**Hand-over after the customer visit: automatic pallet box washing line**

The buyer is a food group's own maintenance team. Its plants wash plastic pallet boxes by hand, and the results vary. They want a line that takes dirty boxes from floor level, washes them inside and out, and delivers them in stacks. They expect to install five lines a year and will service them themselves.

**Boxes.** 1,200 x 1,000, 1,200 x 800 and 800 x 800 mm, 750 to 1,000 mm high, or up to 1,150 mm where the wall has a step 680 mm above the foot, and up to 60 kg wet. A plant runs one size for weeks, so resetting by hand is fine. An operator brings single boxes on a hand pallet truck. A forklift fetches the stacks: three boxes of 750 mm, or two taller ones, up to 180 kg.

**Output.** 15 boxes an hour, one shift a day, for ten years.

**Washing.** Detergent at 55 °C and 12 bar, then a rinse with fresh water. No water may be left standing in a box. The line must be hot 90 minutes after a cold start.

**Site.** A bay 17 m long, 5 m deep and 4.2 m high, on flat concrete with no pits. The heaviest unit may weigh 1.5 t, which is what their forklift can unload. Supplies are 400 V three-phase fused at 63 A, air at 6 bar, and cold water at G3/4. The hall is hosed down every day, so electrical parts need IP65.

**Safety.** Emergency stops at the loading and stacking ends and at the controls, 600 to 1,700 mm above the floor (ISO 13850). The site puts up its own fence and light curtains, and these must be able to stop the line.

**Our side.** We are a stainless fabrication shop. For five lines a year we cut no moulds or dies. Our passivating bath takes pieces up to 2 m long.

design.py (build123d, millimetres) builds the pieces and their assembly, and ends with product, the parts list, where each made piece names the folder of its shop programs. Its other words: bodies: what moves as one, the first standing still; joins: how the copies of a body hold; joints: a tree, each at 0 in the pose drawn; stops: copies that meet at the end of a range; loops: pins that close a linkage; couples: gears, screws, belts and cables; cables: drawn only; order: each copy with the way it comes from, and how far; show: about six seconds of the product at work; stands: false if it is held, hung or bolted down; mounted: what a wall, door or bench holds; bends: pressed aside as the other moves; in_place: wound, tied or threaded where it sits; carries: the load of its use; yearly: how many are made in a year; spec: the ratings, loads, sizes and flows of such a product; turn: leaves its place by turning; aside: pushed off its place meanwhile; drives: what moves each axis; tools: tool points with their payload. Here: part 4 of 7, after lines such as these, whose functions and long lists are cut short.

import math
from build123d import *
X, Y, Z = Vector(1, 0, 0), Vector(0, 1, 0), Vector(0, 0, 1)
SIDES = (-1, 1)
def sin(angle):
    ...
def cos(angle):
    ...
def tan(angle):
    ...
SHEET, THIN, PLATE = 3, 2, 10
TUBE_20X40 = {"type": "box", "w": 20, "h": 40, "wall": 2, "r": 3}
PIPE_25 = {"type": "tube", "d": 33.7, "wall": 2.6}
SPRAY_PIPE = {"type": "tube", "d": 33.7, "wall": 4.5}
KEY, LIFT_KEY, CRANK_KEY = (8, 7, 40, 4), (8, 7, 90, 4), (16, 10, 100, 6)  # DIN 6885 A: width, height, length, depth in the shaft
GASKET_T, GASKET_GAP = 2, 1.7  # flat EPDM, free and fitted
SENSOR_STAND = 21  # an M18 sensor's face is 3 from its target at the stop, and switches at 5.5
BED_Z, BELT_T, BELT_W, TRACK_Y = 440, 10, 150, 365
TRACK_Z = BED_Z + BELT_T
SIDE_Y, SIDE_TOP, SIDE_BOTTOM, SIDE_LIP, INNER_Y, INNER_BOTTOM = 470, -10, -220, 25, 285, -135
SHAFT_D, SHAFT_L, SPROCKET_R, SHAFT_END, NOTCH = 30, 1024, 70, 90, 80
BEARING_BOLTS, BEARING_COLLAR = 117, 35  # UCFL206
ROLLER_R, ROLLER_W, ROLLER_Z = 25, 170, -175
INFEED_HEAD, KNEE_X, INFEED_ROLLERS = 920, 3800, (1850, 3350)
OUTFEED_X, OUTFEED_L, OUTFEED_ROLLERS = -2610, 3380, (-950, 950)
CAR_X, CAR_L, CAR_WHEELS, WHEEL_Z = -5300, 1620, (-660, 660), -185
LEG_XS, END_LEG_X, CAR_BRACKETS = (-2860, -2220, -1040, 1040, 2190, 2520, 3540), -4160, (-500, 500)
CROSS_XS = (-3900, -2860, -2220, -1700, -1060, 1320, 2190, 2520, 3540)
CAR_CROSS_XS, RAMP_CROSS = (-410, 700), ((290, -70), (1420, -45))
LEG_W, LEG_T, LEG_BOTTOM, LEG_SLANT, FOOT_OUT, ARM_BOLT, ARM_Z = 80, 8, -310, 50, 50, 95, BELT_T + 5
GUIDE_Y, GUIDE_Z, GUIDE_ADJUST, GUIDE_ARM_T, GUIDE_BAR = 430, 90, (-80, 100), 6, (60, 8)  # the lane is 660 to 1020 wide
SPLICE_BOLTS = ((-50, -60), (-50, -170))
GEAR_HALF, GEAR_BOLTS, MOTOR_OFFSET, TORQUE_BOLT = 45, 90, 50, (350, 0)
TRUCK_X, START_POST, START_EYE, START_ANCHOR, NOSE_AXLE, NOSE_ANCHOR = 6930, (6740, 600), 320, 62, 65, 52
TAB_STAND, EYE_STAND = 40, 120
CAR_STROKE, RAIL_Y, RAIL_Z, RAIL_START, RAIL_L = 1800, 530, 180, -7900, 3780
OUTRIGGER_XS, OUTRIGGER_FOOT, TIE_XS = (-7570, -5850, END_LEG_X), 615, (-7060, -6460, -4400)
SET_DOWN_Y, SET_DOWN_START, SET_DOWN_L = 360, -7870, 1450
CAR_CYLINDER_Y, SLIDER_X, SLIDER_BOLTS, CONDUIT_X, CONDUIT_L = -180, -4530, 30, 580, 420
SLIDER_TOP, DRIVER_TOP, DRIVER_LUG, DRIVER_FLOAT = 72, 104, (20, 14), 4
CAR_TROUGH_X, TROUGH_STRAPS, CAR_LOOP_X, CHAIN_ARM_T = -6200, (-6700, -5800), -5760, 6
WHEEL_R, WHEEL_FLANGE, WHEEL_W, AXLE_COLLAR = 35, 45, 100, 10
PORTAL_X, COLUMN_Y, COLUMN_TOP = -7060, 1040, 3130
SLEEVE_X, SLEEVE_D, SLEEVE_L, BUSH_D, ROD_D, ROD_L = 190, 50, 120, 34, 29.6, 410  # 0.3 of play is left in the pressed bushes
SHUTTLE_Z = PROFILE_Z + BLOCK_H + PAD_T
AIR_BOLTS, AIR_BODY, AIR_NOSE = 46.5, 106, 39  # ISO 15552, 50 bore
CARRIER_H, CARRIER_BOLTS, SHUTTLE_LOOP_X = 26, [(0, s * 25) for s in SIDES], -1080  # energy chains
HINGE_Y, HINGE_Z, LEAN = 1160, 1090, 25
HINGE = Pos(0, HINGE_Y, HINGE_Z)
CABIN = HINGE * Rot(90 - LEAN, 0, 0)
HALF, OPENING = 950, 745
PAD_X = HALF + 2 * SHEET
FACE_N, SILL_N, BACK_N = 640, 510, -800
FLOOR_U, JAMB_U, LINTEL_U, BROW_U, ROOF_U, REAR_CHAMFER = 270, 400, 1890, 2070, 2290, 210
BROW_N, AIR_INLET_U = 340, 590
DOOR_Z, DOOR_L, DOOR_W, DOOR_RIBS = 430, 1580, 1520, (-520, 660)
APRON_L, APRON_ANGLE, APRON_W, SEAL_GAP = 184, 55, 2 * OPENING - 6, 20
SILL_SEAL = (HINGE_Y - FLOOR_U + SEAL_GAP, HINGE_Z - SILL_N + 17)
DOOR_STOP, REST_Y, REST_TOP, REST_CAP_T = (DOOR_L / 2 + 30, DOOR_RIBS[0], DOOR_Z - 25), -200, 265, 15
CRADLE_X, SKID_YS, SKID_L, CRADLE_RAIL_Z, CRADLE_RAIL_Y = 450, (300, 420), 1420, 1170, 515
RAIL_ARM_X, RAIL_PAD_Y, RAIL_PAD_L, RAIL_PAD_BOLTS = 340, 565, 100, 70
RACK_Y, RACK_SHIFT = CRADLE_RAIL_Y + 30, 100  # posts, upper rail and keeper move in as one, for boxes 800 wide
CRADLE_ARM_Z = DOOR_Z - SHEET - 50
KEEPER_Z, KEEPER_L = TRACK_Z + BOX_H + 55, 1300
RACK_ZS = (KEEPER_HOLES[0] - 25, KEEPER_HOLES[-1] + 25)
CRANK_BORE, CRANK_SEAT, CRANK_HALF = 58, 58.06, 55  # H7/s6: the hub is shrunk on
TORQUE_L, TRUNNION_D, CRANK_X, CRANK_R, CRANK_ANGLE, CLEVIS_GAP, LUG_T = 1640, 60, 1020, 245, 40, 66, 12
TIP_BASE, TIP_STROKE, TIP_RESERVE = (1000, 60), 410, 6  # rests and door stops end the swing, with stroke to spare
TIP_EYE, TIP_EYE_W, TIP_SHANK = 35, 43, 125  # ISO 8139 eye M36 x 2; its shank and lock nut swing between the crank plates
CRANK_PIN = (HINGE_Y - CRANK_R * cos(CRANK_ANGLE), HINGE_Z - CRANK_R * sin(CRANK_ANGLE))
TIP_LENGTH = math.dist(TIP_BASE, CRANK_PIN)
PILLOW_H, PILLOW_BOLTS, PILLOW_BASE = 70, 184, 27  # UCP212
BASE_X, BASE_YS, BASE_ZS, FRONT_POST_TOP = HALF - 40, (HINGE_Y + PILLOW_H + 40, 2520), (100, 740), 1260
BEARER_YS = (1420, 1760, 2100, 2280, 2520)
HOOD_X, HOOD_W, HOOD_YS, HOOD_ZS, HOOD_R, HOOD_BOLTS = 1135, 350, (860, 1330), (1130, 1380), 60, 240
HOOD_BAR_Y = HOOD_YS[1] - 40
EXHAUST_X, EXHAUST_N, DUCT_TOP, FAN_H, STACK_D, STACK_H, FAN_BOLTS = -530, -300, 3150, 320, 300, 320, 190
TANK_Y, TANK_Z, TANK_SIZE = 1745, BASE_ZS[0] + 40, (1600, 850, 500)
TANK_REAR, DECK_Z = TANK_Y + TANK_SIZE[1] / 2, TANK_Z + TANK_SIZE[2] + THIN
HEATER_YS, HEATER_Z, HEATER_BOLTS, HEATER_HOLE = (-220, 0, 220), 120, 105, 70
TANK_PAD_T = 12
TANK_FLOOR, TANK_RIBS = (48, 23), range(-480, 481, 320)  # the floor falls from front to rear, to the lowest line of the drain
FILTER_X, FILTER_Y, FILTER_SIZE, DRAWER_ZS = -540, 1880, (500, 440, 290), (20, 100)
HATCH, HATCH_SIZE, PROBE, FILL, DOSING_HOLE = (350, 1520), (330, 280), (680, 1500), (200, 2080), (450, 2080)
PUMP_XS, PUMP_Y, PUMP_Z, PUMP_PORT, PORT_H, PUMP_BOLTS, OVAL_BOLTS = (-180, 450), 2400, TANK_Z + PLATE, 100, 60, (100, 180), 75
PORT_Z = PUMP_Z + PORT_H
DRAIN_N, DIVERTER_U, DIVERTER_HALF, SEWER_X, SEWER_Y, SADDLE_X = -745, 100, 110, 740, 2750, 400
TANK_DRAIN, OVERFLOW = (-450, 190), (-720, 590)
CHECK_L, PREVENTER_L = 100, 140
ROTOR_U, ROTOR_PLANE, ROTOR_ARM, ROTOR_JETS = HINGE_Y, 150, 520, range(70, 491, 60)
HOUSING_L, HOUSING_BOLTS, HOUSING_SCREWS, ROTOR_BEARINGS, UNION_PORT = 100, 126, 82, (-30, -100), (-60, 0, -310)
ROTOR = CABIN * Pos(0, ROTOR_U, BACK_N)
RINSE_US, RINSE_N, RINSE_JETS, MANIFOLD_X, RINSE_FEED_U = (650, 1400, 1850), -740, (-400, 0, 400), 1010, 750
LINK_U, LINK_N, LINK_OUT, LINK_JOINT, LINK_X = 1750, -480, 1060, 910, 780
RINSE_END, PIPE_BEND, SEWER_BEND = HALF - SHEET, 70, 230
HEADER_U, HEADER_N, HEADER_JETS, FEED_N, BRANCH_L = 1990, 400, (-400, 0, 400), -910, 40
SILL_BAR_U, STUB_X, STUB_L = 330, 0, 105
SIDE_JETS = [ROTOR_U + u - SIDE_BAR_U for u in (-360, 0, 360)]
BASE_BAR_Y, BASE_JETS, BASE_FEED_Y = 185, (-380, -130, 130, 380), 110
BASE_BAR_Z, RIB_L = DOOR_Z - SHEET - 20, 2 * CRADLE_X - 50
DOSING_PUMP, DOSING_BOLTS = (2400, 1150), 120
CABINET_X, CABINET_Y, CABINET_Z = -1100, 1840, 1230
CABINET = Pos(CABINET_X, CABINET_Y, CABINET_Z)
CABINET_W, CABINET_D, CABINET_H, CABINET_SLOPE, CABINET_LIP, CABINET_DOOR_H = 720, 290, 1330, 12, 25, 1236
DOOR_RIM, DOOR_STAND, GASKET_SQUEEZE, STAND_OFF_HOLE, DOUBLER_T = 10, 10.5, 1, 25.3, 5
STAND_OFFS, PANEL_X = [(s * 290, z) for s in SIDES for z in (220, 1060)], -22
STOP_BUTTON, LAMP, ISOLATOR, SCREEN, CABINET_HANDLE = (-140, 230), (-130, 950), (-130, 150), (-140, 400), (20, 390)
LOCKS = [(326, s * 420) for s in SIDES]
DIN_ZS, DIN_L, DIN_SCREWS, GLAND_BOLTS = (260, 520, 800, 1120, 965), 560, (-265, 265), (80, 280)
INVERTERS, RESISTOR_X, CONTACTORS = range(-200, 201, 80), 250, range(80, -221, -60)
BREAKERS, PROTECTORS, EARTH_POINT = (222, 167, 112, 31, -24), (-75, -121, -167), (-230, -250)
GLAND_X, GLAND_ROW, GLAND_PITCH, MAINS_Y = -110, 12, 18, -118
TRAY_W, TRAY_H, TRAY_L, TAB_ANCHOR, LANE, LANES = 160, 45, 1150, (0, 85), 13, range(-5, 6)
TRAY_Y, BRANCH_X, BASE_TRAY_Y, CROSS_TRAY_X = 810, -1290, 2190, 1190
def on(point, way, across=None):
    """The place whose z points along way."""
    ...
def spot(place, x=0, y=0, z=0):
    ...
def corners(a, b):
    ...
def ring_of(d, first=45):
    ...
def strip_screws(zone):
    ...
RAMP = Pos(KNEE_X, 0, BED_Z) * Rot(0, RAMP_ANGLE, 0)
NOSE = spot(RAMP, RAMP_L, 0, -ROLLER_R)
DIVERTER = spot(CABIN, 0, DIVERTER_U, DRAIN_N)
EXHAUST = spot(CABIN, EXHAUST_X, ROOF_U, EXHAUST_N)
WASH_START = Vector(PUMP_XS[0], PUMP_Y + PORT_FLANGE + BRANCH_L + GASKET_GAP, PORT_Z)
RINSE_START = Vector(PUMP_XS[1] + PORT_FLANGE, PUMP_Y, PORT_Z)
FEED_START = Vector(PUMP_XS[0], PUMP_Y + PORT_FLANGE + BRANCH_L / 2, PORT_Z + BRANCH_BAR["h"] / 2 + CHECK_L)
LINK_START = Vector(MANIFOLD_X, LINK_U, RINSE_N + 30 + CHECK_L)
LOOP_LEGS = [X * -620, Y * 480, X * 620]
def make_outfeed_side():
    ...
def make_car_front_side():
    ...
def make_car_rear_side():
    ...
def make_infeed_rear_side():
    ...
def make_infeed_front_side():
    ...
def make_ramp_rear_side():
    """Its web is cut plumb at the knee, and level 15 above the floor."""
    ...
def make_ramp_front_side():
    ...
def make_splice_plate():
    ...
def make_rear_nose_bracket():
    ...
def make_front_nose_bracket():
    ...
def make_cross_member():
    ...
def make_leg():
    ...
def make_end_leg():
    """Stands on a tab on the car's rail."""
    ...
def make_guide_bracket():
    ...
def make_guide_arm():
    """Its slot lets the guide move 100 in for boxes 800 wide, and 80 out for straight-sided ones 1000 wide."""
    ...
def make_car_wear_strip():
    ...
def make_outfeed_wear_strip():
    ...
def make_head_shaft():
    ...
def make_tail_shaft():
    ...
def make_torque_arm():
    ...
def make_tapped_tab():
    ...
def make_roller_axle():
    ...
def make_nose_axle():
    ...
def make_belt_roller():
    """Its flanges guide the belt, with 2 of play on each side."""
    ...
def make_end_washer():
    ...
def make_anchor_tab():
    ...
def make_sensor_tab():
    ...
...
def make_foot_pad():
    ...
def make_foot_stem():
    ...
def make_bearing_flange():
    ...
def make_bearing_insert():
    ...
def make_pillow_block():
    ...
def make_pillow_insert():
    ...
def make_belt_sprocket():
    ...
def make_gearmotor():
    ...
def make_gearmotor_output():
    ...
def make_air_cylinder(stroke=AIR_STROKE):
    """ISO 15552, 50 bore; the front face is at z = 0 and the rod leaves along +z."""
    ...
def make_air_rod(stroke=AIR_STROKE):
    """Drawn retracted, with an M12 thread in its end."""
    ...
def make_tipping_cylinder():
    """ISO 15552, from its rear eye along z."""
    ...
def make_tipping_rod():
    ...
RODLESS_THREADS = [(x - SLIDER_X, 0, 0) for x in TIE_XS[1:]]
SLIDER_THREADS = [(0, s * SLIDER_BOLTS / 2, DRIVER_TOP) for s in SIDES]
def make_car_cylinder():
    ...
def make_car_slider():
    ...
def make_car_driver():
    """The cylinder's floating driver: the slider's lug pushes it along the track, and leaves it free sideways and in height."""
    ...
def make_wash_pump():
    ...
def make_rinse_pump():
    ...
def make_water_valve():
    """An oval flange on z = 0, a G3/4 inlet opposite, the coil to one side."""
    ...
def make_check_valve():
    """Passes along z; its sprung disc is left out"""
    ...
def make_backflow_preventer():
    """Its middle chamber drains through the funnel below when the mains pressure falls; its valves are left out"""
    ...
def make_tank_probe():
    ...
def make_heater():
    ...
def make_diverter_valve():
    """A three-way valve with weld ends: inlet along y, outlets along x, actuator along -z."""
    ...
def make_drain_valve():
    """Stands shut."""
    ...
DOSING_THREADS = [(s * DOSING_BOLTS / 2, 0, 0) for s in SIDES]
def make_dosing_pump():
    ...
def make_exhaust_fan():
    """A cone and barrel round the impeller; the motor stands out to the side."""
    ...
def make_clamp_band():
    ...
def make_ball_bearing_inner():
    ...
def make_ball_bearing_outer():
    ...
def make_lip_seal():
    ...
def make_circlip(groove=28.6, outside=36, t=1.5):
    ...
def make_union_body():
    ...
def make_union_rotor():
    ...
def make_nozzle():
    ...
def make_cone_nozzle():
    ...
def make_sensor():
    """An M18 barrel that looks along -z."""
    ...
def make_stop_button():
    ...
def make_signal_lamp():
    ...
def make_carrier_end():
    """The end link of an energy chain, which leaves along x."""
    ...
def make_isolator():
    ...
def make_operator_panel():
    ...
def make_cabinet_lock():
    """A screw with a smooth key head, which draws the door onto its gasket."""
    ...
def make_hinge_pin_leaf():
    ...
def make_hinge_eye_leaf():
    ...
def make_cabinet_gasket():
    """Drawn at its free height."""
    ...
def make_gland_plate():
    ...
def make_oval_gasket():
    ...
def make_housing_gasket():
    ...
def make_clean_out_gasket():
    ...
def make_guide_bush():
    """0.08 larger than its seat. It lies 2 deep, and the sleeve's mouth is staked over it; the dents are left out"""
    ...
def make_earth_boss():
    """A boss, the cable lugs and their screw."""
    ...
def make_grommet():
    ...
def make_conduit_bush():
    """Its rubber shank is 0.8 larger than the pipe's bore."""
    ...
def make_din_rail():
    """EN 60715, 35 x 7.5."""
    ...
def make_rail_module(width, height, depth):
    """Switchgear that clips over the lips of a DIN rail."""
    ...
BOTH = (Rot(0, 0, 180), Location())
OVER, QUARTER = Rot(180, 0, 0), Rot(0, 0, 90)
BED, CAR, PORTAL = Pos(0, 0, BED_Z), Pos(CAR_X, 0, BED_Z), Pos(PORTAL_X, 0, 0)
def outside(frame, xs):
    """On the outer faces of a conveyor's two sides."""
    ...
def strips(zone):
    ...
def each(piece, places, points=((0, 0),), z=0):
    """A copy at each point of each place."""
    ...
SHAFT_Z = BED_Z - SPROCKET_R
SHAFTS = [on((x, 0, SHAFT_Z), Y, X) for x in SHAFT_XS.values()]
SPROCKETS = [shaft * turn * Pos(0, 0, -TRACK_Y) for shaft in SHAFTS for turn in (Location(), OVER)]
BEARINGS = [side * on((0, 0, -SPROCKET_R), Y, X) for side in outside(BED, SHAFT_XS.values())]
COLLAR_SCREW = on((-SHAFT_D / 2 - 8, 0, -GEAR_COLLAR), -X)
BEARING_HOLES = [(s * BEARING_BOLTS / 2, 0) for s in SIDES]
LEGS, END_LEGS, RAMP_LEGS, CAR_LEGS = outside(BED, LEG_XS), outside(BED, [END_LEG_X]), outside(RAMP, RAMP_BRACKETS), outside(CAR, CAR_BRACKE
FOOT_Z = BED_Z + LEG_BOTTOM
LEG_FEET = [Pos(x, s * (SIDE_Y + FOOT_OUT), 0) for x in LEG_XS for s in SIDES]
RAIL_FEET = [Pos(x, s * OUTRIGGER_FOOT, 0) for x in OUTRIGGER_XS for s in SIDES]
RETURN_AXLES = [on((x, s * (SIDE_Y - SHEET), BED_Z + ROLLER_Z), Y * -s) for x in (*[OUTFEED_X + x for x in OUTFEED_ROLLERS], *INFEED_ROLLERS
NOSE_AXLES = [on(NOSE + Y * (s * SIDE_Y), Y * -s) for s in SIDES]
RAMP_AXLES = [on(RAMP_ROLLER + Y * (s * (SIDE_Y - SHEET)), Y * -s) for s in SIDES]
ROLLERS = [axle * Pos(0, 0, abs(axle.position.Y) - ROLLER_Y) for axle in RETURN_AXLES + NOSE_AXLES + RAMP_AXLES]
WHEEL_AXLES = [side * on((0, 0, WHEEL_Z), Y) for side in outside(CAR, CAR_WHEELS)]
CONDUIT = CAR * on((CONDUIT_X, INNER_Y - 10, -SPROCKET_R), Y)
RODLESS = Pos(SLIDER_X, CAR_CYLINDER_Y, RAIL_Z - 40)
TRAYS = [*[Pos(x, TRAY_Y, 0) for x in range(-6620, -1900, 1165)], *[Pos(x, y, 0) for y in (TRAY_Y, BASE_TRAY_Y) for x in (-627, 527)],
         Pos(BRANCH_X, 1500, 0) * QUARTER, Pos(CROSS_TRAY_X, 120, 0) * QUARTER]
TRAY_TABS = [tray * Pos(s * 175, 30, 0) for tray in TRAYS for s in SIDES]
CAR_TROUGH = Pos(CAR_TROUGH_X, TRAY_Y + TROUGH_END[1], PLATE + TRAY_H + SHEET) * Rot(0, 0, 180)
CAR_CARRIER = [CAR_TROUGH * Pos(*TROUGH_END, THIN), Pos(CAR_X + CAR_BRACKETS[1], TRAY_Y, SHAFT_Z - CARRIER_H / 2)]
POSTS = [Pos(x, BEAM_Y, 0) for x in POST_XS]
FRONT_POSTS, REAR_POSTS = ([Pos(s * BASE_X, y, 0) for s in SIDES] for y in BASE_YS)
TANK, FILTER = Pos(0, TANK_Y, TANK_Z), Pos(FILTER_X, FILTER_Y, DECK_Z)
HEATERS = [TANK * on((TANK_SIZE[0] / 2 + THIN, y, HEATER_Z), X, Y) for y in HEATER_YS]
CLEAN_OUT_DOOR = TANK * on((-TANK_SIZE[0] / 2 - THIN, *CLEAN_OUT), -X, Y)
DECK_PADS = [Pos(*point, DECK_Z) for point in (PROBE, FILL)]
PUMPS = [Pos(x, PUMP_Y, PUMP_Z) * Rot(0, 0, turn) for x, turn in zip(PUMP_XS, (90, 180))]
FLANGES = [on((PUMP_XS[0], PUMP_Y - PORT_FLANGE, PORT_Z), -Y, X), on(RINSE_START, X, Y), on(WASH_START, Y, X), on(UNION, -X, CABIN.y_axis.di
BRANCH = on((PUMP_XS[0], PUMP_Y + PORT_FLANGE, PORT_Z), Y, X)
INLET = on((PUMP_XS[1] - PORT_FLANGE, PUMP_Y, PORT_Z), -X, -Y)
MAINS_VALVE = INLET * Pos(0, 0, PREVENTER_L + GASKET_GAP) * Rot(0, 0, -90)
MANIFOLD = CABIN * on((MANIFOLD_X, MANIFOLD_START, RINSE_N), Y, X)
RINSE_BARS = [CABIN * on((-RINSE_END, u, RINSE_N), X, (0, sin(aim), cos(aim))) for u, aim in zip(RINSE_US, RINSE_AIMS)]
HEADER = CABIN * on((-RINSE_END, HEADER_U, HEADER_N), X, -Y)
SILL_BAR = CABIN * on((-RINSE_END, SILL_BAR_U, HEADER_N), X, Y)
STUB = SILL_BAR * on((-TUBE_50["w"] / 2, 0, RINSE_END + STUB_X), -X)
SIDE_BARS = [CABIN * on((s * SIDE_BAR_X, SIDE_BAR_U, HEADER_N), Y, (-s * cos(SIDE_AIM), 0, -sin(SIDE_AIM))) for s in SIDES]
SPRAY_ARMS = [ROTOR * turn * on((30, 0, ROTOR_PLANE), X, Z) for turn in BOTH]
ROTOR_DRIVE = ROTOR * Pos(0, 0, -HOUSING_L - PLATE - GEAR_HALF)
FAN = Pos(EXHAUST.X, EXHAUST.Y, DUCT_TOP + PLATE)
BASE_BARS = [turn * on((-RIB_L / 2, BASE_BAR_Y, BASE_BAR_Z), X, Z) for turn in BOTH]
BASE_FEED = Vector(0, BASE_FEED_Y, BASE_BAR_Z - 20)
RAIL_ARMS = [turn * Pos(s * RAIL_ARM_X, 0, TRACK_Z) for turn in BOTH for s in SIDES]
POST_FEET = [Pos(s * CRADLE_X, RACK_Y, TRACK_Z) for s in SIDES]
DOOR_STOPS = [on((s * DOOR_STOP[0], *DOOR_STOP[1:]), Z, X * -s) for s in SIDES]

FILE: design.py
DOOR_SWITCH = CABIN * on((-DOOR_STOP[0] - 20 - SENSOR_STAND, HINGE_Y - DOOR_STOP[1], FACE_N + TAB_STAND), X, Y)
RESTS = [Pos(s * CRADLE_X, REST_Y, 0) for s in SIDES]
CRANK_WAY = Vector(0, -cos(CRANK_ANGLE), -sin(CRANK_ANGLE))
CRANKS = [HINGE * on((s * CRANK_X, 0, 0), X * s, CRANK_WAY) for s in SIDES]
PILLOWS = [HINGE * on((s * BASE_X, 0, 0), X * s, Y) for s in SIDES]
TIP_WAY = Vector(0, CRANK_PIN[0] - TIP_BASE[0], CRANK_PIN[1] - TIP_BASE[1]).normalized()
TIPPERS = [on((s * CRANK_X, *TIP_BASE), TIP_WAY, X) for s in SIDES]
PINS = [on((s * (CRANK_X - CLEVIS_W / 2), *point), X * s) for point in (TIP_BASE, CRANK_PIN) for s in SIDES]
EYE_BUSHES = [tipper * on((s * TIP_EYE_W / 2, 0, z), X * -s) for tipper in TIPPERS for z in (0, TIP_LENGTH) for s in SIDES]
HOODS = [Pos(s * HOOD_X, HOOD_YS[0], HOOD_ZS[1]) for s in SIDES]
HOOD_BARS = [on((s * PAD_X, HOOD_BAR_Y, HOOD_ZS[1] - THIN - 20), X * s, Z) for s in SIDES]
LOOP_ENDS = [on((-PAD_X, CABINET_Y - 310 + y, CABINET_Z - SHEET - PIPE_25["d"] / 2), -X, Z) for y in (0, LOOP_LEGS[1].Y)]
HOOD_HOLES = [(s * HOOD_BOLTS / 2, HOOD_BAR_Y - HOOD_YS[0]) for s in SIDES]
CABINET_DOOR = CABINET * on((-CABINET_D - DOOR_STAND, 0, CABINET_DOOR_H / 2), X, Y)
DOOR_HINGES = [CABINET * Pos(-CABINET_D - 1, -CABINET_W / 2, z) for z in (200, CABINET_DOOR_H - 200)]
CONTROLS = [CABINET * on((x, s * CABINET_W / 2, z), Y * s, X) for s, (x, z) in ((1, STOP_BUTTON), (-1, ISOLATOR), (1, SCREEN), (-1, LAMP))]
DIN_RAILS = [CABINET * on((PANEL_X - SHEET, 0, z), -X, -Y) for z in DIN_ZS]
EARTHS = {"cabinet": CABINET * Pos(*EARTH_POINT, 0), "underside": CABINET * Pos(*EARTH_POINT, -SHEET) * OVER, "door": CABINET_DOOR * Pos(EARTH_POINT[1], -480, THIN),
          "cabin": FRONT_POSTS[0] * Pos(-110, -70, PLATE), "outfeed": on((BRANCH_X, SIDE_Y, 260), Y), "infeed": on((CROSS_TRAY_X, SIDE_Y, 260), Y),
          "portal": PORTAL * Pos(112, COLUMN_Y, PLATE), "beam": POSTS[3] * Pos(-65, 105, PLATE)}

if __name__ == "__main__":
    bolt = {(d, length): make_bolt(d, length) for d, lengths in BOLTS.items() for length in lengths}
    nut = {d: make_nut(d) for d in NUT_H}
    set_screw = {size: make_set_screw(*size) for size in SET_SCREWS}
    anchor, key, washer, sensor, handle = make_anchor(PLATE), make_key(SHAFT_D, KEY), make_end_washer(), make_sensor(), make_handle()
    gearmotor, output, flange, insert = make_gearmotor(), make_gearmotor_output(), make_bearing_flange(), make_bearing_insert()
    wheel, wheel_axle, roller, roller_axle = make_flanged_wheel(), make_wheel_axle(), make_belt_roller(), make_roller_axle()
    cross, bracket, guide_arm, tab, gusset = make_cross_member(), make_guide_bracket(), make_guide_arm(), make_sensor_tab(), make_gusset()
    pad, stem, strip_screw, nozzle = make_foot_pad(), make_foot_stem(), make_countersunk_screw(6, 20), make_nozzle()
    cap, cradle_rail, oval, water_valve = make_tube_cap(), make_cradle_rail(), make_oval_flange(), make_water_valve()
    earth, collar, tapped_tab, guide_sleeve, bush = make_earth_boss(), make_wall_collar(), make_tapped_tab(), make_guide_sleeve(), make_guide_bush()
    air_cylinder, air_rod, bush_seats = make_air_cylinder(), make_air_rod(), (2, SLEEVE_L - 32)
    eye_tab, cone_nozzle, rail_pad, trough, carrier_end = make_eye_tab(), make_cone_nozzle(), make_rail_pad(), make_hose_trough(), make_carrier_end()
    wheel_end, roller_end, rail_top = AXLE_COLLAR + WHEEL_W + 1, ROLLER_W + 1, RAIL_Z + 40
    gear_holes, air_holes, jet_r = corners(GEAR_BOLTS, GEAR_BOLTS), corners(AIR_BOLTS, AIR_BOLTS), SPRAY_PIPE["d"] / 2
    level, frame_z = ("outfeed", "infeed", "ramp"), SHUTTLE_Z + 20
    car_screws, track_screws = ([strip * on((5, 0, z), X) for zone in zones for strip in strips(zone) for z in strip_screws(zone)] for zones in (["car"], level))

    assembly = Compound(children=[
        # Cable trays

        *each(make_cable_tray(), TRAYS, z=PLATE),  # Cable tray
        *each(make_anchor_tab(), TRAY_TABS),  # Anchor tab
        *each(anchor, TRAY_TABS, [TAB_ANCHOR], PLATE),  # Anchor
        *each(make_trough_strap(), [Pos(x, TRAY_Y, PLATE + TRAY_H) for x in TROUGH_STRAPS]),  # Trough strap
        CAR_TROUGH * trough,  # Hose trough-1
        CAR_CARRIER[0] * carrier_end,  # Carrier end-1
        *each(OVER * bolt[6, 16], CAR_CARRIER[:1], CARRIER_BOLTS, -THIN),  # Bolt M6x16

        # Base, tank and cabin

        *each(make_sole_plate(), [FRONT_POSTS[0] * Pos(0, 0, PLATE) * Rot(0, 180, 0), FRONT_POSTS[1]]),  # Sole plate
        *each(make_front_post(), FRONT_POSTS, z=PLATE),  # Front post
        *each(make_post_sleeve(), [post * on((0, -40, HINGE_Z + s * PILLOW_BOLTS / 2), Y) for post in FRONT_POSTS for s in SIDES]),  # Post sleeve
        *each(make_base_side_rail(), [post * on((0, 40, z), Y, Z) for post in FRONT_POSTS for z in BASE_ZS]),  # Base side rail
        *each(make_rear_post(), REAR_POSTS, z=PLATE),  # Rear post
        *each(make_post_plate(), REAR_POSTS),  # Post plate
        *each(make_base_bearer(), [on((40 - BASE_X, y, BASE_ZS[0]), X, Z) for y in BEARER_YS] + [on((40 - BASE_X, BASE_YS[0], BASE_ZS[1]), X, Z)]),  # Base bearer
        *each(cap, FRONT_POSTS, z=FRONT_POST_TOP) + each(cap, REAR_POSTS, z=BASE_ZS[1] + 40),  # Tube cap
        *each(make_cylinder_lug(), [on((s * CRANK_X + t * CLEVIS_GAP / 2, TIP_BASE[0], PLATE), X * t, Z) for s in SIDES for t in SIDES]),  # Cylinder lug
        *each(make_pump_deck(), [Pos(x, PUMP_Y, TANK_Z) for x in PUMP_XS]),  # Pump deck
        EARTHS["cabin"] * earth,  # Earth boss-1
        TANK * make_tank_trough(),  # Tank trough-1
        TANK * on((0, TANK_SIZE[1] / 2, 0), -Y, X) * make_tank_rear(),  # Tank rear-1
        *each(make_tank_rib(), [TANK * on((x - SHEET / 2, 0, 0), X, Y) for x in TANK_RIBS]),  # Tank rib
        TANK * on((-TANK_SIZE[0] / 2 - THIN, 0, 0), X, Y) * make_tank_end(),  # Tank end-1
        CLEAN_OUT_DOOR * make_clean_out_frame(),  # Clean out frame-1
        TANK * on((TANK_SIZE[0] / 2, 0, 0), X, Y) * make_heater_end(),  # Heater end-1
        *each(make_heater_pad(), HEATERS),  # Heater pad
        TANK * Pos(0, 0, TANK_SIZE[2]) * make_tank_deck(),  # Tank deck-1
        *each(make_oval_pad(), DECK_PADS),  # Oval pad
        FILTER * Rot(0, 0, -90) * make_filter_box(),  # Filter box-1
        *each(make_drawer_runner(), [FILTER * on((s * (FILTER_SIZE[0] / 2 - THIN), s * FILTER_SIZE[1] / 2, z), Y * -s, X * -s) for z in DRAWER_ZS for s in SIDES]),  # Drawer runner
        FILTER * on((0, -FILTER_SIZE[1] / 2, 0), -Y, X) * make_filter_front(),  # Filter front-1
        FILTER * on((0, FILTER_SIZE[1] / 2 + THIN, 0), -Y, X) * make_filter_rear(),  # Filter rear-1
        FILTER * on((0, FILTER_SIZE[1] / 2 + THIN, 0), -Y, X) * make_filter_sill(),  # Filter sill-1
        on((SADDLE_X, DIVERTER.Y, DECK_Z), X, Y) * make_pipe_saddle(),  # Pipe saddle-1
        on((PUMP_XS[0], TANK_REAR, PORT_Z), Y) * collar,  # Wall collar-1
        FLANGES[0] * make_suction_pipe(),  # Suction pipe-1
        FLANGES[0] * oval,  # Oval flange-1
        Pos(OVERFLOW[0], TANK_REAR - THIN, OVERFLOW[1]) * make_overflow_pipe(),  # Overflow pipe-1
        on((TANK_DRAIN[0], TANK_REAR, TANK_DRAIN[1]), Y, Z) * make_drain_valve(),  # Drain valve-1
        Pos(*DOSING_HOLE, DECK_Z - THIN) * make_grommet(),  # Grommet-1
        CABIN * Pos(0, DIVERTER_U, DRAIN_N) * make_diverter_valve(),  # Diverter valve-1
        on(DIVERTER - X * DIVERTER_HALF, -X) * make_return_pipe(),  # Return pipe-1
        Pos(DIVERTER + X * DIVERTER_HALF) * make_sewer_pipe(),  # Sewer pipe-1
        CABIN * on((0, DIVERTER_U + DIVERTER_HALF, DRAIN_N), Y) * make_drain_spout(),  # Drain spout-1
        CABIN * make_cabin_floor(),  # Cabin floor-1
        on((-HALF - SHEET, 0, 0), X, Y) * make_left_wall(),  # Left wall-1
        on((HALF, 0, 0), X, Y) * make_right_wall(),  # Right wall-1
        ROTOR * make_cabin_back(),  # Cabin back-1
        *each(make_back_rib(), [ROTOR * on((50 - HALF, u, n), X, Y) for u, n in ((-130, SHEET + 20), (130, -20))]),  # Back rib
        CABIN * on((0, AIR_INLET_U, BACK_N), Y - Z, Y + Z) * make_air_inlet(),  # Air inlet-1
        *each(OVER * cap, RINSE_BARS + HOOD_BARS + LOOP_ENDS),  # Tube cap
        *each(make_rinse_bar(), RINSE_BARS),  # Rinse bar
        *each(collar, RINSE_BARS, z=RINSE_END + HALF + SHEET),  # Wall collar
        MANIFOLD * make_rinse_manifold(),  # Rinse manifold-1
        *each(make_manifold_cap(), [MANIFOLD * OVER, MANIFOLD * Pos(0, 0, MANIFOLD_L)]),  # Manifold cap
        Pos(RINSE_START) * make_rinse_pipe(),  # Rinse pipe-1
        FLANGES[1] * oval,  # Oval flange-2
        CABIN * make_cabin_roof(),  # Cabin roof-1
        HEADER * make_spray_header(),  # Spray header-1
        *each(make_side_bar(), SIDE_BARS),  # Side bar
        SILL_BAR * make_sill_bar(),  # Sill bar-1
        *each(OVER * cap, [HEADER, SILL_BAR]) + each(cap, [SILL_BAR, HEADER], z=2 * RINSE_END),  # Tube cap
        STUB * make_hose_stub(),  # Hose stub-1
        CABIN * on((PUMP_XS[0], HEADER_U, BACK_N), -Z) * collar,  # Wall collar-5
        Pos(FEED_START) * make_feed_pipe(),  # Feed pipe-1
        BRANCH * make_branch_block(),  # Branch block-1
        *each(make_check_valve(), [Pos(FEED_START), CABIN * Pos(LINK_START)], z=-CHECK_L),  # Check valve
        CABIN * Pos(LINK_START) * make_rinse_link(),  # Rinse link-1

        CABIN * Pos(LINK_JOINT, HEADER_U, LINK_N) * make_header_inlet(),  # Header inlet-1
        *each(collar, [CABIN * on((HALF + SHEET, HEADER_U, LINK_N), X), CABIN * on((STUB_X, FLOOR_U, HEADER_N), -Y)]),  # Wall collar
        CABIN * make_cabin_brow(),  # Cabin brow-1
        *each(make_jamb(), [CABIN * Pos(0, (JAMB_U + LINTEL_U) / 2, FACE_N) * Rot(0, 0, -90 * s) for s in SIDES]),  # Jamb
        *each(make_jamb_foot(), [CABIN * on((0, (FLOOR_U + SHEET + JAMB_U) / 2, (SILL_N + FACE_N - SHEET) / 2), Z - Y, (Y + Z) * -s) for s in SIDES]),  # Jamb foot
        *each(make_lifting_eye(), [on(spot(CABIN, s * (HALF + SHEET), ROOF_U, 60) + Y * (4 * s), Y * -s, X * s) for s in SIDES]),  # Lifting eye
        DOOR_SWITCH * tab,  # Sensor tab-1
        on(EXHAUST, Z, Y) * make_exhaust_duct(),  # Exhaust duct-1
        FAN * Pos(0, 0, -PLATE) * make_duct_flange(),  # Duct flange-1
        *each(make_hood_bar(), HOOD_BARS),  # Hood bar
        *each(make_bar_sleeve(), HOODS, HOOD_HOLES, -THIN - 40),  # Bar sleeve
        Pos(LOOP_ENDS[0].position) * make_cabinet_loop(),  # Cabinet loop-1
        *each(anchor, [Pos(s * (BASE_X + x), BASE_YS[0] + y, PLATE) for s in SIDES for x, y in SOLE_ANCHORS]) + each(anchor, REAR_POSTS, POST_ANCHORS, PLATE),  # Anchor
        *each(make_side_seal(), [CABIN * on((s * (OPENING + 23), JAMB_U + 10, FACE_N + 12), Y, X) for s in SIDES]),  # Side seal
        CABIN * on((-OPENING - 38, LINTEL_U + 15, FACE_N + 12), X, Y) * make_top_seal(),  # Top seal-1
        CABIN * on((-APRON_W / 2, FLOOR_U - 12, HINGE_Z - SILL_SEAL[1]), X, Z) * make_bottom_seal(),  # Bottom seal-1
        DOOR_SWITCH * OVER * sensor,  # Safety switch-1
        DOOR_SWITCH * Pos(0, 0, 5) * nut[18],  # Sensor nut-1

        # Heaters, filters, pumps and valves

        *each(make_heater(), HEATERS, z=TANK_PAD_T),  # Heater
        *each(bolt[8, 20], HEATERS, ring_of(HEATER_BOLTS), TANK_PAD_T + 10.5),  # Bolt M8x20
        CLEAN_OUT_DOOR * Pos(0, 0, TANK_PAD_T + (GASKET_GAP - GASKET_T) / 2) * make_clean_out_gasket(),  # Clean out gasket-1
        CLEAN_OUT_DOOR * Pos(0, 0, TANK_PAD_T + GASKET_GAP) * make_clean_out_cover(),  # Clean out cover-1
        *each(bolt[8, 20], [CLEAN_OUT_DOOR], CLEAN_OUT_BOLTS, TANK_PAD_T + GASKET_GAP + LEG_T),  # Bolt M8x20
        DECK_PADS[0] * Pos(0, 0, TANK_PAD_T) * make_tank_probe(),  # Tank probe-1
        DECK_PADS[1] * Pos(0, 0, TANK_PAD_T) * water_valve,  # Water valve-1
        *each(bolt[10, 20], DECK_PADS, OVAL, TANK_PAD_T + PLATE),  # Bolt M10x20
        FILTER * Pos(0, THIN, DRAWER_ZS[0]) * make_fine_drawer(),  # Fine drawer-1
        FILTER * Pos(0, THIN, DRAWER_ZS[1]) * make_coarse_drawer(),  # Coarse drawer-1
        *each(handle, [FILTER * on((-90, FILTER_SIZE[1] / 2 + THIN, z + 40), Y, X) for z in DRAWER_ZS]),  # Handle
        Pos(*HATCH, DECK_Z) * make_tank_lid(),  # Tank lid-1
        Pos(*HATCH, DECK_Z - SHEET) * make_lid_plug(),  # Lid plug-1
        Pos(HATCH[0] - 90, HATCH[1], DECK_Z + THIN) * handle,  # Handle-3
        PUMPS[0] * make_wash_pump(),  # Wash pump-1
        PUMPS[1] * make_rinse_pump(),  # Rinse pump-1
        *each(bolt[10, 30], PUMPS, corners(*PUMP_BOLTS), 20),  # Bolt M10x30
        *each(make_oval_gasket(), [*FLANGES[:2], BRANCH, INLET, FLANGES[2]], z=-(GASKET_GAP + GASKET_T) / 2),  # Oval gasket
        INLET * make_backflow_preventer(),  # Backflow preventer-1
        MAINS_VALVE * Pos(0, 0, -(GASKET_GAP + GASKET_T) / 2) * make_oval_gasket(),  # Oval gasket-6
        MAINS_VALVE * water_valve,  # Water valve-2
        *each(bolt[10, 25], [MAINS_VALVE], OVAL, PLATE),  # Bolt M10x25
        on((HALF, *DOSING_PUMP), -X, Z) * make_dosing_pump(),  # Dosing pump-1
        *each(bolt[6, 16], [on((HALF + SHEET, *DOSING_PUMP), X, Z)], [point[:2] for point in DOSING_THREADS]),  # Bolt M6x16

        # Spray rotor

        ROTOR * make_rotor_housing(),  # Rotor housing-1
        ROTOR * Pos(0, 0, -(GASKET_GAP + GASKET_T) / 2) * make_housing_gasket(),  # Housing gasket-1
        ROTOR * Pos(0, 0, 1) * make_lip_seal(),  # Lip seal-1
        *each(make_ball_bearing_outer(), [ROTOR * Pos(0, 0, z) for z in ROTOR_BEARINGS]),  # Outer ring
        *each(make_ball_bearing_inner(), [ROTOR * Pos(0, 0, z) for z in ROTOR_BEARINGS]),  # Inner ring
        ROTOR * Pos(0, 0, ROTOR_BEARINGS[1] + 16) * make_inner_spacer(),  # Inner spacer-1
        ROTOR * Pos(0, 0, ROTOR_BEARINGS[1] + 16) * make_outer_spacer(),  # Outer spacer-1
        *each(bolt[10, 16], [ROTOR], ring_of(HOUSING_BOLTS), SHEET),  # Bolt M10x16
        ROTOR * make_rotor_shaft(),  # Rotor shaft-1
        ROTOR * Pos(0, 0, ROTOR_PLANE - 30) * make_rotor_hub(),  # Rotor hub-1
        *each(make_spray_arm(), SPRAY_ARMS),  # Spray arm
        *each(make_arm_cap(), SPRAY_ARMS, z=ROTOR_ARM),  # Arm cap
        ROTOR * Pos(0, 0, ROTOR_PLANE + 30) * make_hub_disc(),  # Hub disc-1
        ROTOR * Pos(0, 0, -HOUSING_L - 1.5) * make_circlip(),  # Circlip-1
        ROTOR * Pos(0, 0, -HOUSING_L - PLATE) * make_rotor_motor_plate(),  # Rotor motor plate-1
        *each(make_countersunk_screw(8, 25), [ROTOR * OVER], ring_of(HOUSING_SCREWS, 0), HOUSING_L + PLATE),  # Countersunk screw M8x25
        ROTOR_DRIVE * key,  # Key-1
        ROTOR_DRIVE * gearmotor,  # Gearmotor-1
        ROTOR_DRIVE * output,  # Gearmotor output-1
        *each(set_screw[8, 8], [ROTOR_DRIVE * COLLAR_SCREW]),  # Set screw M8x8
        *each(bolt[8, 25], [ROTOR], gear_holes, -HOUSING_L),  # Bolt M8x25
        ROTOR * make_union_body(),  # Union body-1
        ROTOR * make_union_rotor(),  # Union rotor-1
        FLANGES[3] * Pos(0, 0, -(GASKET_GAP + GASKET_T) / 2) * make_oval_gasket(),  # Oval gasket-7
        Pos(WASH_START) * make_wash_pipe(),  # Wash pipe-1
        *each(oval, FLANGES[2:]),  # Oval flange
        *each(bolt[10, 25], [*FLANGES[:2], FLANGES[3]], OVAL, 8) + each(bolt[10, 25], [INLET], OVAL, PLATE),  # Bolt M10x25
        *each(bolt[10, 65], [FLANGES[2]], OVAL, 8),  # Bolt M10x65
        *each(nozzle, [arm * on((jet_r, 0, z), X) for arm in SPRAY_ARMS for z in ROTOR_JETS] + [ROTOR * Pos(0, 0, ROTOR_PLANE + 38)]),  # Nozzle
        *each(cone_nozzle, [tube * on((jet_r, 0, RINSE_END + x), X) for tube in RINSE_BARS for x in RINSE_JETS]),  # Cone nozzle
        *each(cone_nozzle, [tube * on((jet_r, 0, z), X) for tube in SIDE_BARS for z in SIDE_JETS]),  # Cone nozzle
        *each(cone_nozzle, [tube * on((25, 0, RINSE_END + x), X) for tube in (HEADER, SILL_BAR) for x in HEADER_JETS]),  # Cone nozzle

        # Exhaust

        FAN * make_exhaust_fan(),  # Exhaust fan-1
        *each(bolt[8, 16], [FAN], ring_of(FAN_BOLTS), 6),  # Bolt M8x16
        FAN * Pos(0, 0, FAN_H) * make_exhaust_stack(),  # Exhaust stack-1
        FAN * Pos(0, 0, FAN_H + STACK_H) * make_stack_baffle(),  # Stack baffle-1
        FAN * Pos(0, 0, FAN_H - 18) * make_clamp_band(),  # Clamp band-1

        # Cradle

        Pos(0, 0, DOOR_Z) * make_door(),  # Door-1
        *each(make_cradle_arm(), [on((s * CRADLE_X, HINGE_Y - CRADLE_ARM_L, CRADLE_ARM_Z), Y, Z) for s in SIDES]),  # Cradle arm
        *each(make_door_rib(), [on((-RIB_L / 2, y, BASE_BAR_Z), X, Y) for y in DOOR_RIBS]),  # Door rib
        *each(make_stop_rib(), [on((s * (CRADLE_X + 25), DOOR_RIBS[0], DOOR_Z - SHEET - 12.5), X * s, Y) for s in SIDES]),  # Stop rib
        *each(make_base_bar(), BASE_BARS),  # Base bar
        on((0, 20 - BASE_BAR_Y, BASE_BAR_Z), Y, Z) * make_base_link(),  # Base link-1
        Pos(BASE_FEED) * make_base_feed(),  # Base feed-1
        *each(cone_nozzle, [tube * on((20, 0, RIB_L / 2 + x), X) for tube in BASE_BARS for x in BASE_JETS]),  # Cone nozzle
        Pos(0, 0, DOOR_Z) * make_seal_lip(),  # Seal lip-1
        *each(tapped_tab, DOOR_STOPS),  # Tapped tab
        *each(bolt[8, 45], DOOR_STOPS, z=DOOR_Z + SEAL_GAP - DOOR_STOP[2] - 5.3),  # Bolt M8x45
        *each(nut[8], DOOR_STOPS, z=PLATE),  # Nut M8
        *each(make_cradle_leg(), [on((s * CRADLE_X, HINGE_Y, CRADLE_ARM_Z), Z, -Y) for s in SIDES]),  # Cradle leg
        *each(make_elbow_plate(), [on((s * CRADLE_X + t * 25, HINGE_Y, CRADLE_ARM_Z), X * t, Z if t > 0 else -Y) for s in SIDES for t in SIDES]),  # Elbow plate
        *each(make_cradle_cheek(), [HINGE * on((s * CRADLE_X + t * 25, 0, 0), X * t, -Z) for s in SIDES for t in SIDES]),  # Cradle cheek
        HINGE * on((-TORQUE_L / 2, 0, 0), X) * make_torque_tube(),  # Torque tube-1
        *each(make_trunnion(), CRANKS, z=BASE_X - 25 - CRANK_X),  # Trunnion
        *each(rail_pad, [foot * on((-RAIL_PAD_L / 2, y, -10), X, Y) for foot in POST_FEET for y in (0, RACK_SHIFT)]),  # Rail pad
        *each(make_post_foot(), POST_FEET),  # Post foot
        *each(bolt[10, 25], POST_FEET, [(s * RAIL_PAD_BOLTS / 2, y) for y in (0, RACK_SHIFT) for s in SIDES], PLATE),  # Bolt M10x25
        *each(make_cradle_post(), POST_FEET, z=PLATE),  # Cradle post
        *each(make_keeper_strip(), [Pos(s * CRADLE_X, CRADLE_RAIL_Y + 5, RACK_ZS[0]) for s in SIDES]),  # Keeper strip
        *each(make_wide_skid(), [on((-SKID_L / 2, s * SKID_YS[0], DOOR_Z + 10), X, -Z) for s in SIDES]),  # Wide skid
        *each(cradle_rail, [on((-SKID_L / 2, s * SKID_YS[1], DOOR_Z + 10), X, -Z) for s in SIDES]),  # Cradle rail
        on((-SKID_L / 2, CRADLE_RAIL_Y, CRADLE_RAIL_Z), X, Y) * cradle_rail,  # Cradle rail-3
        *each(cradle_rail, [turn * on((-SKID_L / 2, GUIDE_Y + 10, TRACK_Z + 21), X, Y) for turn in BOTH]),  # Cradle rail
        *each(rail_pad, [arm * on((0, RAIL_PAD_Y - RAIL_PAD_L / 2, -10), Y, X) for arm in RAIL_ARMS]),  # Rail pad
        *each(make_rail_arm(), RAIL_ARMS, [(0, GUIDE_Y + TUBE_20X40["w"])]),  # Rail arm
        *each(bolt[10, 25], RAIL_ARMS, [(0, RAIL_PAD_Y - RAIL_PAD_BOLTS / 2)], PLATE),  # Bolt M10x25
        Pos(0, CRADLE_RAIL_Y, KEEPER_Z) * make_rim_keeper(),  # Rim keeper-1
        *each(bolt[8, 12], [on((s * CRADLE_X, CRADLE_RAIL_Y - 4, KEEPER_Z), -Y) for s in SIDES]),  # Bolt M8x12
        *each(make_pillow_block(), PILLOWS),  # Pillow block
        *each(make_pillow_insert(), PILLOWS),  # Pillow insert
        *each(set_screw[8, 8], [pillow * on((-TRUNNION_D / 2 - 8, 0, 32), -X) for pillow in PILLOWS]),  # Set screw M8x8
        *each(make_key(CRANK_SEAT, CRANK_KEY), CRANKS),  # Crank key
        *each(OVER * make_crank_hub(), CRANKS),  # Crank hub
        *each(make_crank_plate(), [crank * turn for crank in CRANKS for turn in (OVER, Location())], z=CLEVIS_GAP / 2),  # Crank plate
        *each(set_screw[8, 20], [crank * on((-CRANK_SEAT / 2 - 20, 0, 0), -X) for crank in CRANKS]),  # Set screw M8x20
        *each(bolt[16, 130], [pillow * on((PILLOW_H - PILLOW_BASE, s * PILLOW_BOLTS / 2, 0), -X) for pillow in PILLOWS for s in SIDES]),  # Bolt M16x130
        *each(nut[16], [pillow * on((PILLOW_H + 80, s * PILLOW_BOLTS / 2, 0), X) for pillow in PILLOWS for s in SIDES]),  # Nut M16
        *each(make_tipping_cylinder(), TIPPERS),  # Tipping cylinder
        *each(make_tipping_rod(), TIPPERS),  # Tipping rod
        *each(make_eye_bush(), EYE_BUSHES),  # Eye bush
        *each(make_clevis_pin(), PINS),  # Clevis pin
        *each(washer, PINS, z=CLEVIS_W + 0.5),  # End washer
        *each(bolt[10, 20], PINS, z=CLEVIS_W + 4.5),  # Bolt M10x20
        *each(make_hood(), HOODS),  # Hood
        *each(make_hood_cheek(), [hood * on((s * (HOOD_W - THIN) / 2 - THIN / 2, 0, 0), X, Y) for s, hood in zip(SIDES, HOODS)]),  # Hood cheek
        *each(bolt[8, 50], HOODS, HOOD_HOLES),  # Bolt M8x50
        *each(OVER * nut[8], HOODS, HOOD_HOLES, -THIN - 40),  # Nut M8

        # Control cabinet

        CABINET * make_cabinet_shell(),  # Cabinet shell-1
        CABINET * Pos(0, 0, -SHEET) * make_cabinet_floor(),  # Cabinet floor-1
        CABINET * on((-CABINET_D, 0, 27.5), X, Y) * make_cabinet_sill(),  # Cabinet sill-1
        CABINET * Pos(-CABINET_D, 0, CABINET_H - (CABINET_D - 6) * tan(CABINET_SLOPE)) * Rot(0, 0, -90) * make_cabinet_lintel(),  # Cabinet lintel-1
        CABINET * Pos(-6, 0, CABINET_H) * Rot(0, -CABINET_SLOPE, -90) * make_cabinet_roof(),  # Cabinet roof-1
        *each(make_doubler(), [CABINET * on((-THIN - DOUBLER_T, 0, 0), X, Y)], STAND_OFFS),  # Doubler
        *each(make_stand_off(), [CABINET * on((PANEL_X, 0, 0), X, Y)], STAND_OFFS),  # Stand off
        *each(tapped_tab, [CABINET_DOOR], LOCKS, DOOR_STAND + THIN),  # Tapped tab
        *each(earth, [EARTHS["cabinet"], EARTHS["underside"]]),  # Earth boss
        CABINET_DOOR * make_cabinet_door(),  # Cabinet door-1
        EARTHS["door"] * earth,  # Earth boss-4
        CABINET * on((-CABINET_D - DOOR_STAND, CABINET_HANDLE[0], CABINET_HANDLE[1] - 90), -X, Z) * handle,  # Handle-4
        *each(make_hinge_pin_leaf(), DOOR_HINGES),  # Hinge pin leaf
        *each(make_hinge_eye_leaf(), DOOR_HINGES),  # Hinge eye leaf
        CABINET_DOOR * Pos(0, 0, THIN) * make_cabinet_gasket(),  # Cabinet gasket-1
        CABINET * on((PANEL_X - SHEET, 0, 0), X, Y) * make_mounting_plate(),  # Mounting plate-1
        *each(make_din_rail(), DIN_RAILS),  # DIN rail
        *each(make_cap_screw(5, 10), DIN_RAILS, [(x, 0) for x in DIN_SCREWS], 1),  # Cap screw M5x10
        *each(OVER * nut[5], DIN_RAILS, [(x, 0) for x in DIN_SCREWS], -SHEET),  # Nut M5
        DIN_RAILS[0] * make_rail_module(440, 60, 50),  # Terminal strip-1
        *each(make_rail_module(68, 170, 150), DIN_RAILS[1:2], [(x, 0) for x in INVERTERS]),  # Inverter
        DIN_RAILS[1] * Pos(RESISTOR_X, 0, 0) * make_rail_module(20, 160, 80),  # Braking resistor-1
        *each(make_rail_module(55, 110, 110), DIN_RAILS[2:3], [(x, 0) for x in CONTACTORS]),  # Contactor
        DIN_RAILS[2] * Pos(185, 0, 0) * make_rail_module(126, 90, 76),  # Main breaker-1
        *each(make_rail_module(54, 90, 76), DIN_RAILS[4:], [(x, 0) for x in BREAKERS]),  # Branch breaker
        *each(make_rail_module(45, 90, 76), DIN_RAILS[4:], [(x, 0) for x in PROTECTORS]),  # Motor protector
        DIN_RAILS[3] * Pos(-110, 0, 0) * make_rail_module(240, 100, 80),  # PLC-1
        DIN_RAILS[3] * Pos(70, 0, 0) * make_rail_module(45, 100, 115),  # Safety relay-1
        DIN_RAILS[3] * Pos(185, 0, 0) * make_rail_module(70, 125, 125),  # Power supply-1
        *each(bolt[10, 20], [CABINET * on((PANEL_X - SHEET, 0, 0), -X, -Y)], STAND_OFFS),  # Bolt M10x20
        CABINET * Pos(GLAND_X, 0, 0) * make_gland_plate(),  # Gland plate-1
        *each(bolt[6, 25], [CABINET * Pos(GLAND_X, 0, 12)], corners(*GLAND_BOLTS)),  # Bolt M6x25
        *each(OVER * nut[6], [CABINET * Pos(GLAND_X, 0, -SHEET)], corners(*GLAND_BOLTS)),  # Nut M6
        CONTROLS[0] * make_stop_button(),  # Stop button-1
        CONTROLS[1] * make_isolator(),  # Isolator-1
        CONTROLS[2] * make_operator_panel(),  # Operator panel-1
        CONTROLS[3] * make_signal_lamp(),  # Signal lamp-1
        *each(OVER * nut[22], CONTROLS, z=-THIN),  # Panel nut
        *each(OVER * make_cabinet_lock(), [CABINET_DOOR], LOCKS),  # Cabinet lock
        *each(bolt[10, 20], [on((-HALF, CABINET_Y, CABINET_Z), X, Y)], STAND_OFFS),  # Bolt M10x20

        # Rails of the transfer car

        *each(make_car_rail(), [on((RAIL_START, s * RAIL_Y, RAIL_Z), X, Z) for s in SIDES]),  # Car rail
        *each(make_rail_tie(), [on((x, -RAIL_Y - 40, RAIL_Z - 60), Y, X) for x in TIE_XS]),  # Rail tie
        *each(make_bar_sleeve(), [Pos(x, CAR_CYLINDER_Y, RAIL_Z - 80) for x in TIE_XS]),  # Bar sleeve
        *each(make_outrigger(), [Pos(x, 0, FOOT_Z) * turn for x in OUTRIGGER_XS for turn in BOTH]),  # Outrigger
        *each(make_set_down_bar(), [on((SET_DOWN_START, s * SET_DOWN_Y, RAIL_Z - 20), X, Y * -s) for s in SIDES]),  # Set down bar
        *each(cap, [on((x, s * RAIL_Y, RAIL_Z), way, Z) for s in SIDES for x, way in ((RAIL_START, -X), (RAIL_START + RAIL_L, X))]),  # Tube cap
        *each(tapped_tab, [Pos(END_LEG_X, s * RAIL_Y, rail_top) for s in SIDES]),  # Tapped tab
        *each(stem, RAIL_FEET),  # Foot stem
        *each(pad, RAIL_FEET),  # Foot pad
        *each(OVER * nut[16], RAIL_FEET, z=FOOT_Z),  # Nut M16
        RODLESS * make_car_cylinder(),  # Car cylinder-1
        RODLESS * make_car_slider(),  # Car slider-1
        RODLESS * make_car_driver(),  # Car driver-1
        *each(OVER * bolt[8, 55], [RODLESS], [point[:2] for point in RODLESS_THREADS], -40),  # Bolt M8x55

        # Conveyor frames

        *each(make_outfeed_side(), [BED * Pos(OUTFEED_X, 0, 0) * turn for turn in BOTH]),  # Outfeed side
        BED * Pos(INFEED_HEAD, 0, 0) * make_infeed_front_side(),  # Infeed front side-1
        BED * Pos(INFEED_HEAD, 0, 0) * make_infeed_rear_side(),  # Infeed rear side-1
        *each(cross, [on((x, -INNER_Y, SHAFT_Z), Y, X) for x in CROSS_XS]),  # Cross member
        *each(tapped_tab, SHAFTS[:2], [TORQUE_BOLT], GEAR_HALF + 5),  # Tapped tab
        *each(make_leg(), LEGS),  # Leg
        *each(make_end_leg(), END_LEGS),  # End leg
        *each(roller_axle, RETURN_AXLES),  # Roller axle
        *each(OVER * make_doubler(), RETURN_AXLES, z=-SHEET),  # Doubler
        *each(earth, [EARTHS["outfeed"], EARTHS["infeed"]]),  # Earth boss
        *each(stem, LEG_FEET),  # Foot stem
        *each(pad, LEG_FEET),  # Foot pad
        *each(OVER * nut[16], LEG_FEET, z=FOOT_Z),  # Nut M16
        *each(bolt[8, 16], [Pos(END_LEG_X, s * RAIL_Y, rail_top + PLATE + LEG_T) for s in SIDES]),  # Bolt M8x16
        RAMP * make_ramp_front_side(),  # Ramp front side-1
        RAMP * make_ramp_rear_side(),  # Ramp rear side-1
        *each(cross, [RAMP * on((x, -INNER_Y, z), Y, X) for x, z in RAMP_CROSS]),  # Cross member
        *each(bracket, RAMP_LEGS),  # Guide bracket
        *each(make_splice_plate(), [on((KNEE_X, y, BED_Z), -Y, X) for y in (-SIDE_Y, SIDE_Y + 5)]),  # Splice plate
        Pos(NOSE.X - NOSE_AXLE, -SIDE_Y, 0) * make_front_nose_bracket(),  # Front nose bracket-1
        Pos(NOSE.X - NOSE_AXLE, SIDE_Y, 0) * make_rear_nose_bracket(),  # Rear nose bracket-1
        *each(make_nose_axle(), NOSE_AXLES),  # Nose axle
        *each(roller_axle, RAMP_AXLES),  # Roller axle
        *each(bolt[10, 20], [on((KNEE_X + x, s * (SIDE_Y + 5), BED_Z + z), Y * s) for x, z in SPLICE_BOLTS for s in SIDES]),  # Bolt M10x20
        *each(nut[10], [on((KNEE_X + x, s * (SIDE_Y - SHEET), BED_Z + z), Y * -s) for x, z in SPLICE_BOLTS for s in SIDES]),  # Nut M10
        *each(make_anchor(LEG_T), [Pos(NOSE.X - NOSE_AXLE, s * (SIDE_Y + NOSE_ANCHOR), LEG_T) for s in SIDES]),  # Short anchor
        *each(roller, ROLLERS, z=0.5),  # Belt roller
        *each(washer, ROLLERS, z=roller_end),  # End washer
        *each(bolt[10, 20], ROLLERS, z=roller_end + 4),  # Bolt M10x20

        # Transfer car

        CAR * BOTH[0] * make_car_front_side(),  # Car front side-1
        CAR * make_car_rear_side(),  # Car rear side-1
        CONDUIT * make_car_conduit(),  # Car conduit-1
        *each(cross, [CAR * on((x, -INNER_Y, -SPROCKET_R), Y, X) for x in CAR_CROSS_XS]),  # Cross member
        SHAFTS[2] * Pos(*TORQUE_BOLT, GEAR_HALF + 5) * tapped_tab,  # Tapped tab-9
        *each(bracket, CAR_LEGS),  # Guide bracket
        RODLESS * Pos(-50, 0, DRIVER_TOP) * Rot(0, 0, -90) * make_drive_bracket(),  # Drive bracket-1
        CAR_CARRIER[1] * Pos(0, 0, -CHAIN_ARM_T) * make_chain_arm(),  # Chain arm-1
        CAR_CARRIER[1] * carrier_end,  # Carrier end-2
        *each(OVER * bolt[6, 16], CAR_CARRIER[1:], CARRIER_BOLTS, -CHAIN_ARM_T),  # Bolt M6x16
        *each(make_wheel_rib(), [side * on((-4, -SIDE_Y, 0), X, Y) for side in outside(CAR, CAR_WHEELS)]),  # Wheel rib
        *each(wheel_axle, WHEEL_AXLES),  # Wheel axle
        *each(make_conduit_bush(), [CONDUIT * OVER, CONDUIT * Pos(0, 0, CONDUIT_L)]),  # Conduit bush
        *each(wheel, WHEEL_AXLES, z=AXLE_COLLAR + 0.5),  # Flanged wheel
        *each(washer, WHEEL_AXLES, z=wheel_end),  # End washer
        *each(bolt[10, 20], WHEEL_AXLES, z=wheel_end + 4),  # Bolt M10x20
        *each(bolt[8, 20], [RODLESS * Pos(*point) for point in SLIDER_THREADS], z=PLATE),  # Bolt M8x20

        # Conveyor drives: infeed, outfeed and car, then the two tail shafts

        *each(make_head_shaft(), SHAFTS[:3]),  # Head shaft
        *each(make_tail_shaft(), SHAFTS[3:]),  # Tail shaft
        *each(key, SHAFTS[:3]),  # Key
        *each(gearmotor, SHAFTS[:3]),  # Gearmotor
        *each(output, SHAFTS[:3]),  # Gearmotor output
        *each(set_screw[8, 8], [shaft * COLLAR_SCREW for shaft in SHAFTS[:3]]),  # Set screw M8x8
        *each(make_torque_arm(), SHAFTS[:3], z=GEAR_HALF),  # Torque arm
        *each(bolt[8, 20], SHAFTS[:3], gear_holes[2:], GEAR_HALF + 5),  # Bolt M8x20
        *each(key, SPROCKETS),  # Key
        *each(make_belt_sprocket(), SPROCKETS),  # Belt sprocket
        *each(set_screw[8, 16], [sprocket * on((-31, 0, 30), -X) for sprocket in SPROCKETS]),  # Set screw M8x16
        *each(flange, BEARINGS),  # Bearing flange
        *each(QUARTER * insert, BEARINGS),  # Bearing insert
        *each(bolt[10, 25], BEARINGS, BEARING_HOLES, 12),  # Bolt M10x25
        *each(OVER * nut[10], BEARINGS, BEARING_HOLES, -SHEET),  # Nut M10
        *each(set_screw[6, 6], [bearing * QUARTER * on((-21, 0, BEARING_COLLAR), -X) for bearing in BEARINGS]),  # Set screw M6x6
        *each(OVER * bolt[8, 16], SHAFTS[:3], [TORQUE_BOLT], GEAR_HALF),  # Bolt M8x16

        # Tracks and side guides

        *each(make_car_wear_strip(), strips("car")),  # Car wear strip
        *each(make_outfeed_wear_strip(), strips("outfeed")),  # Outfeed wear strip
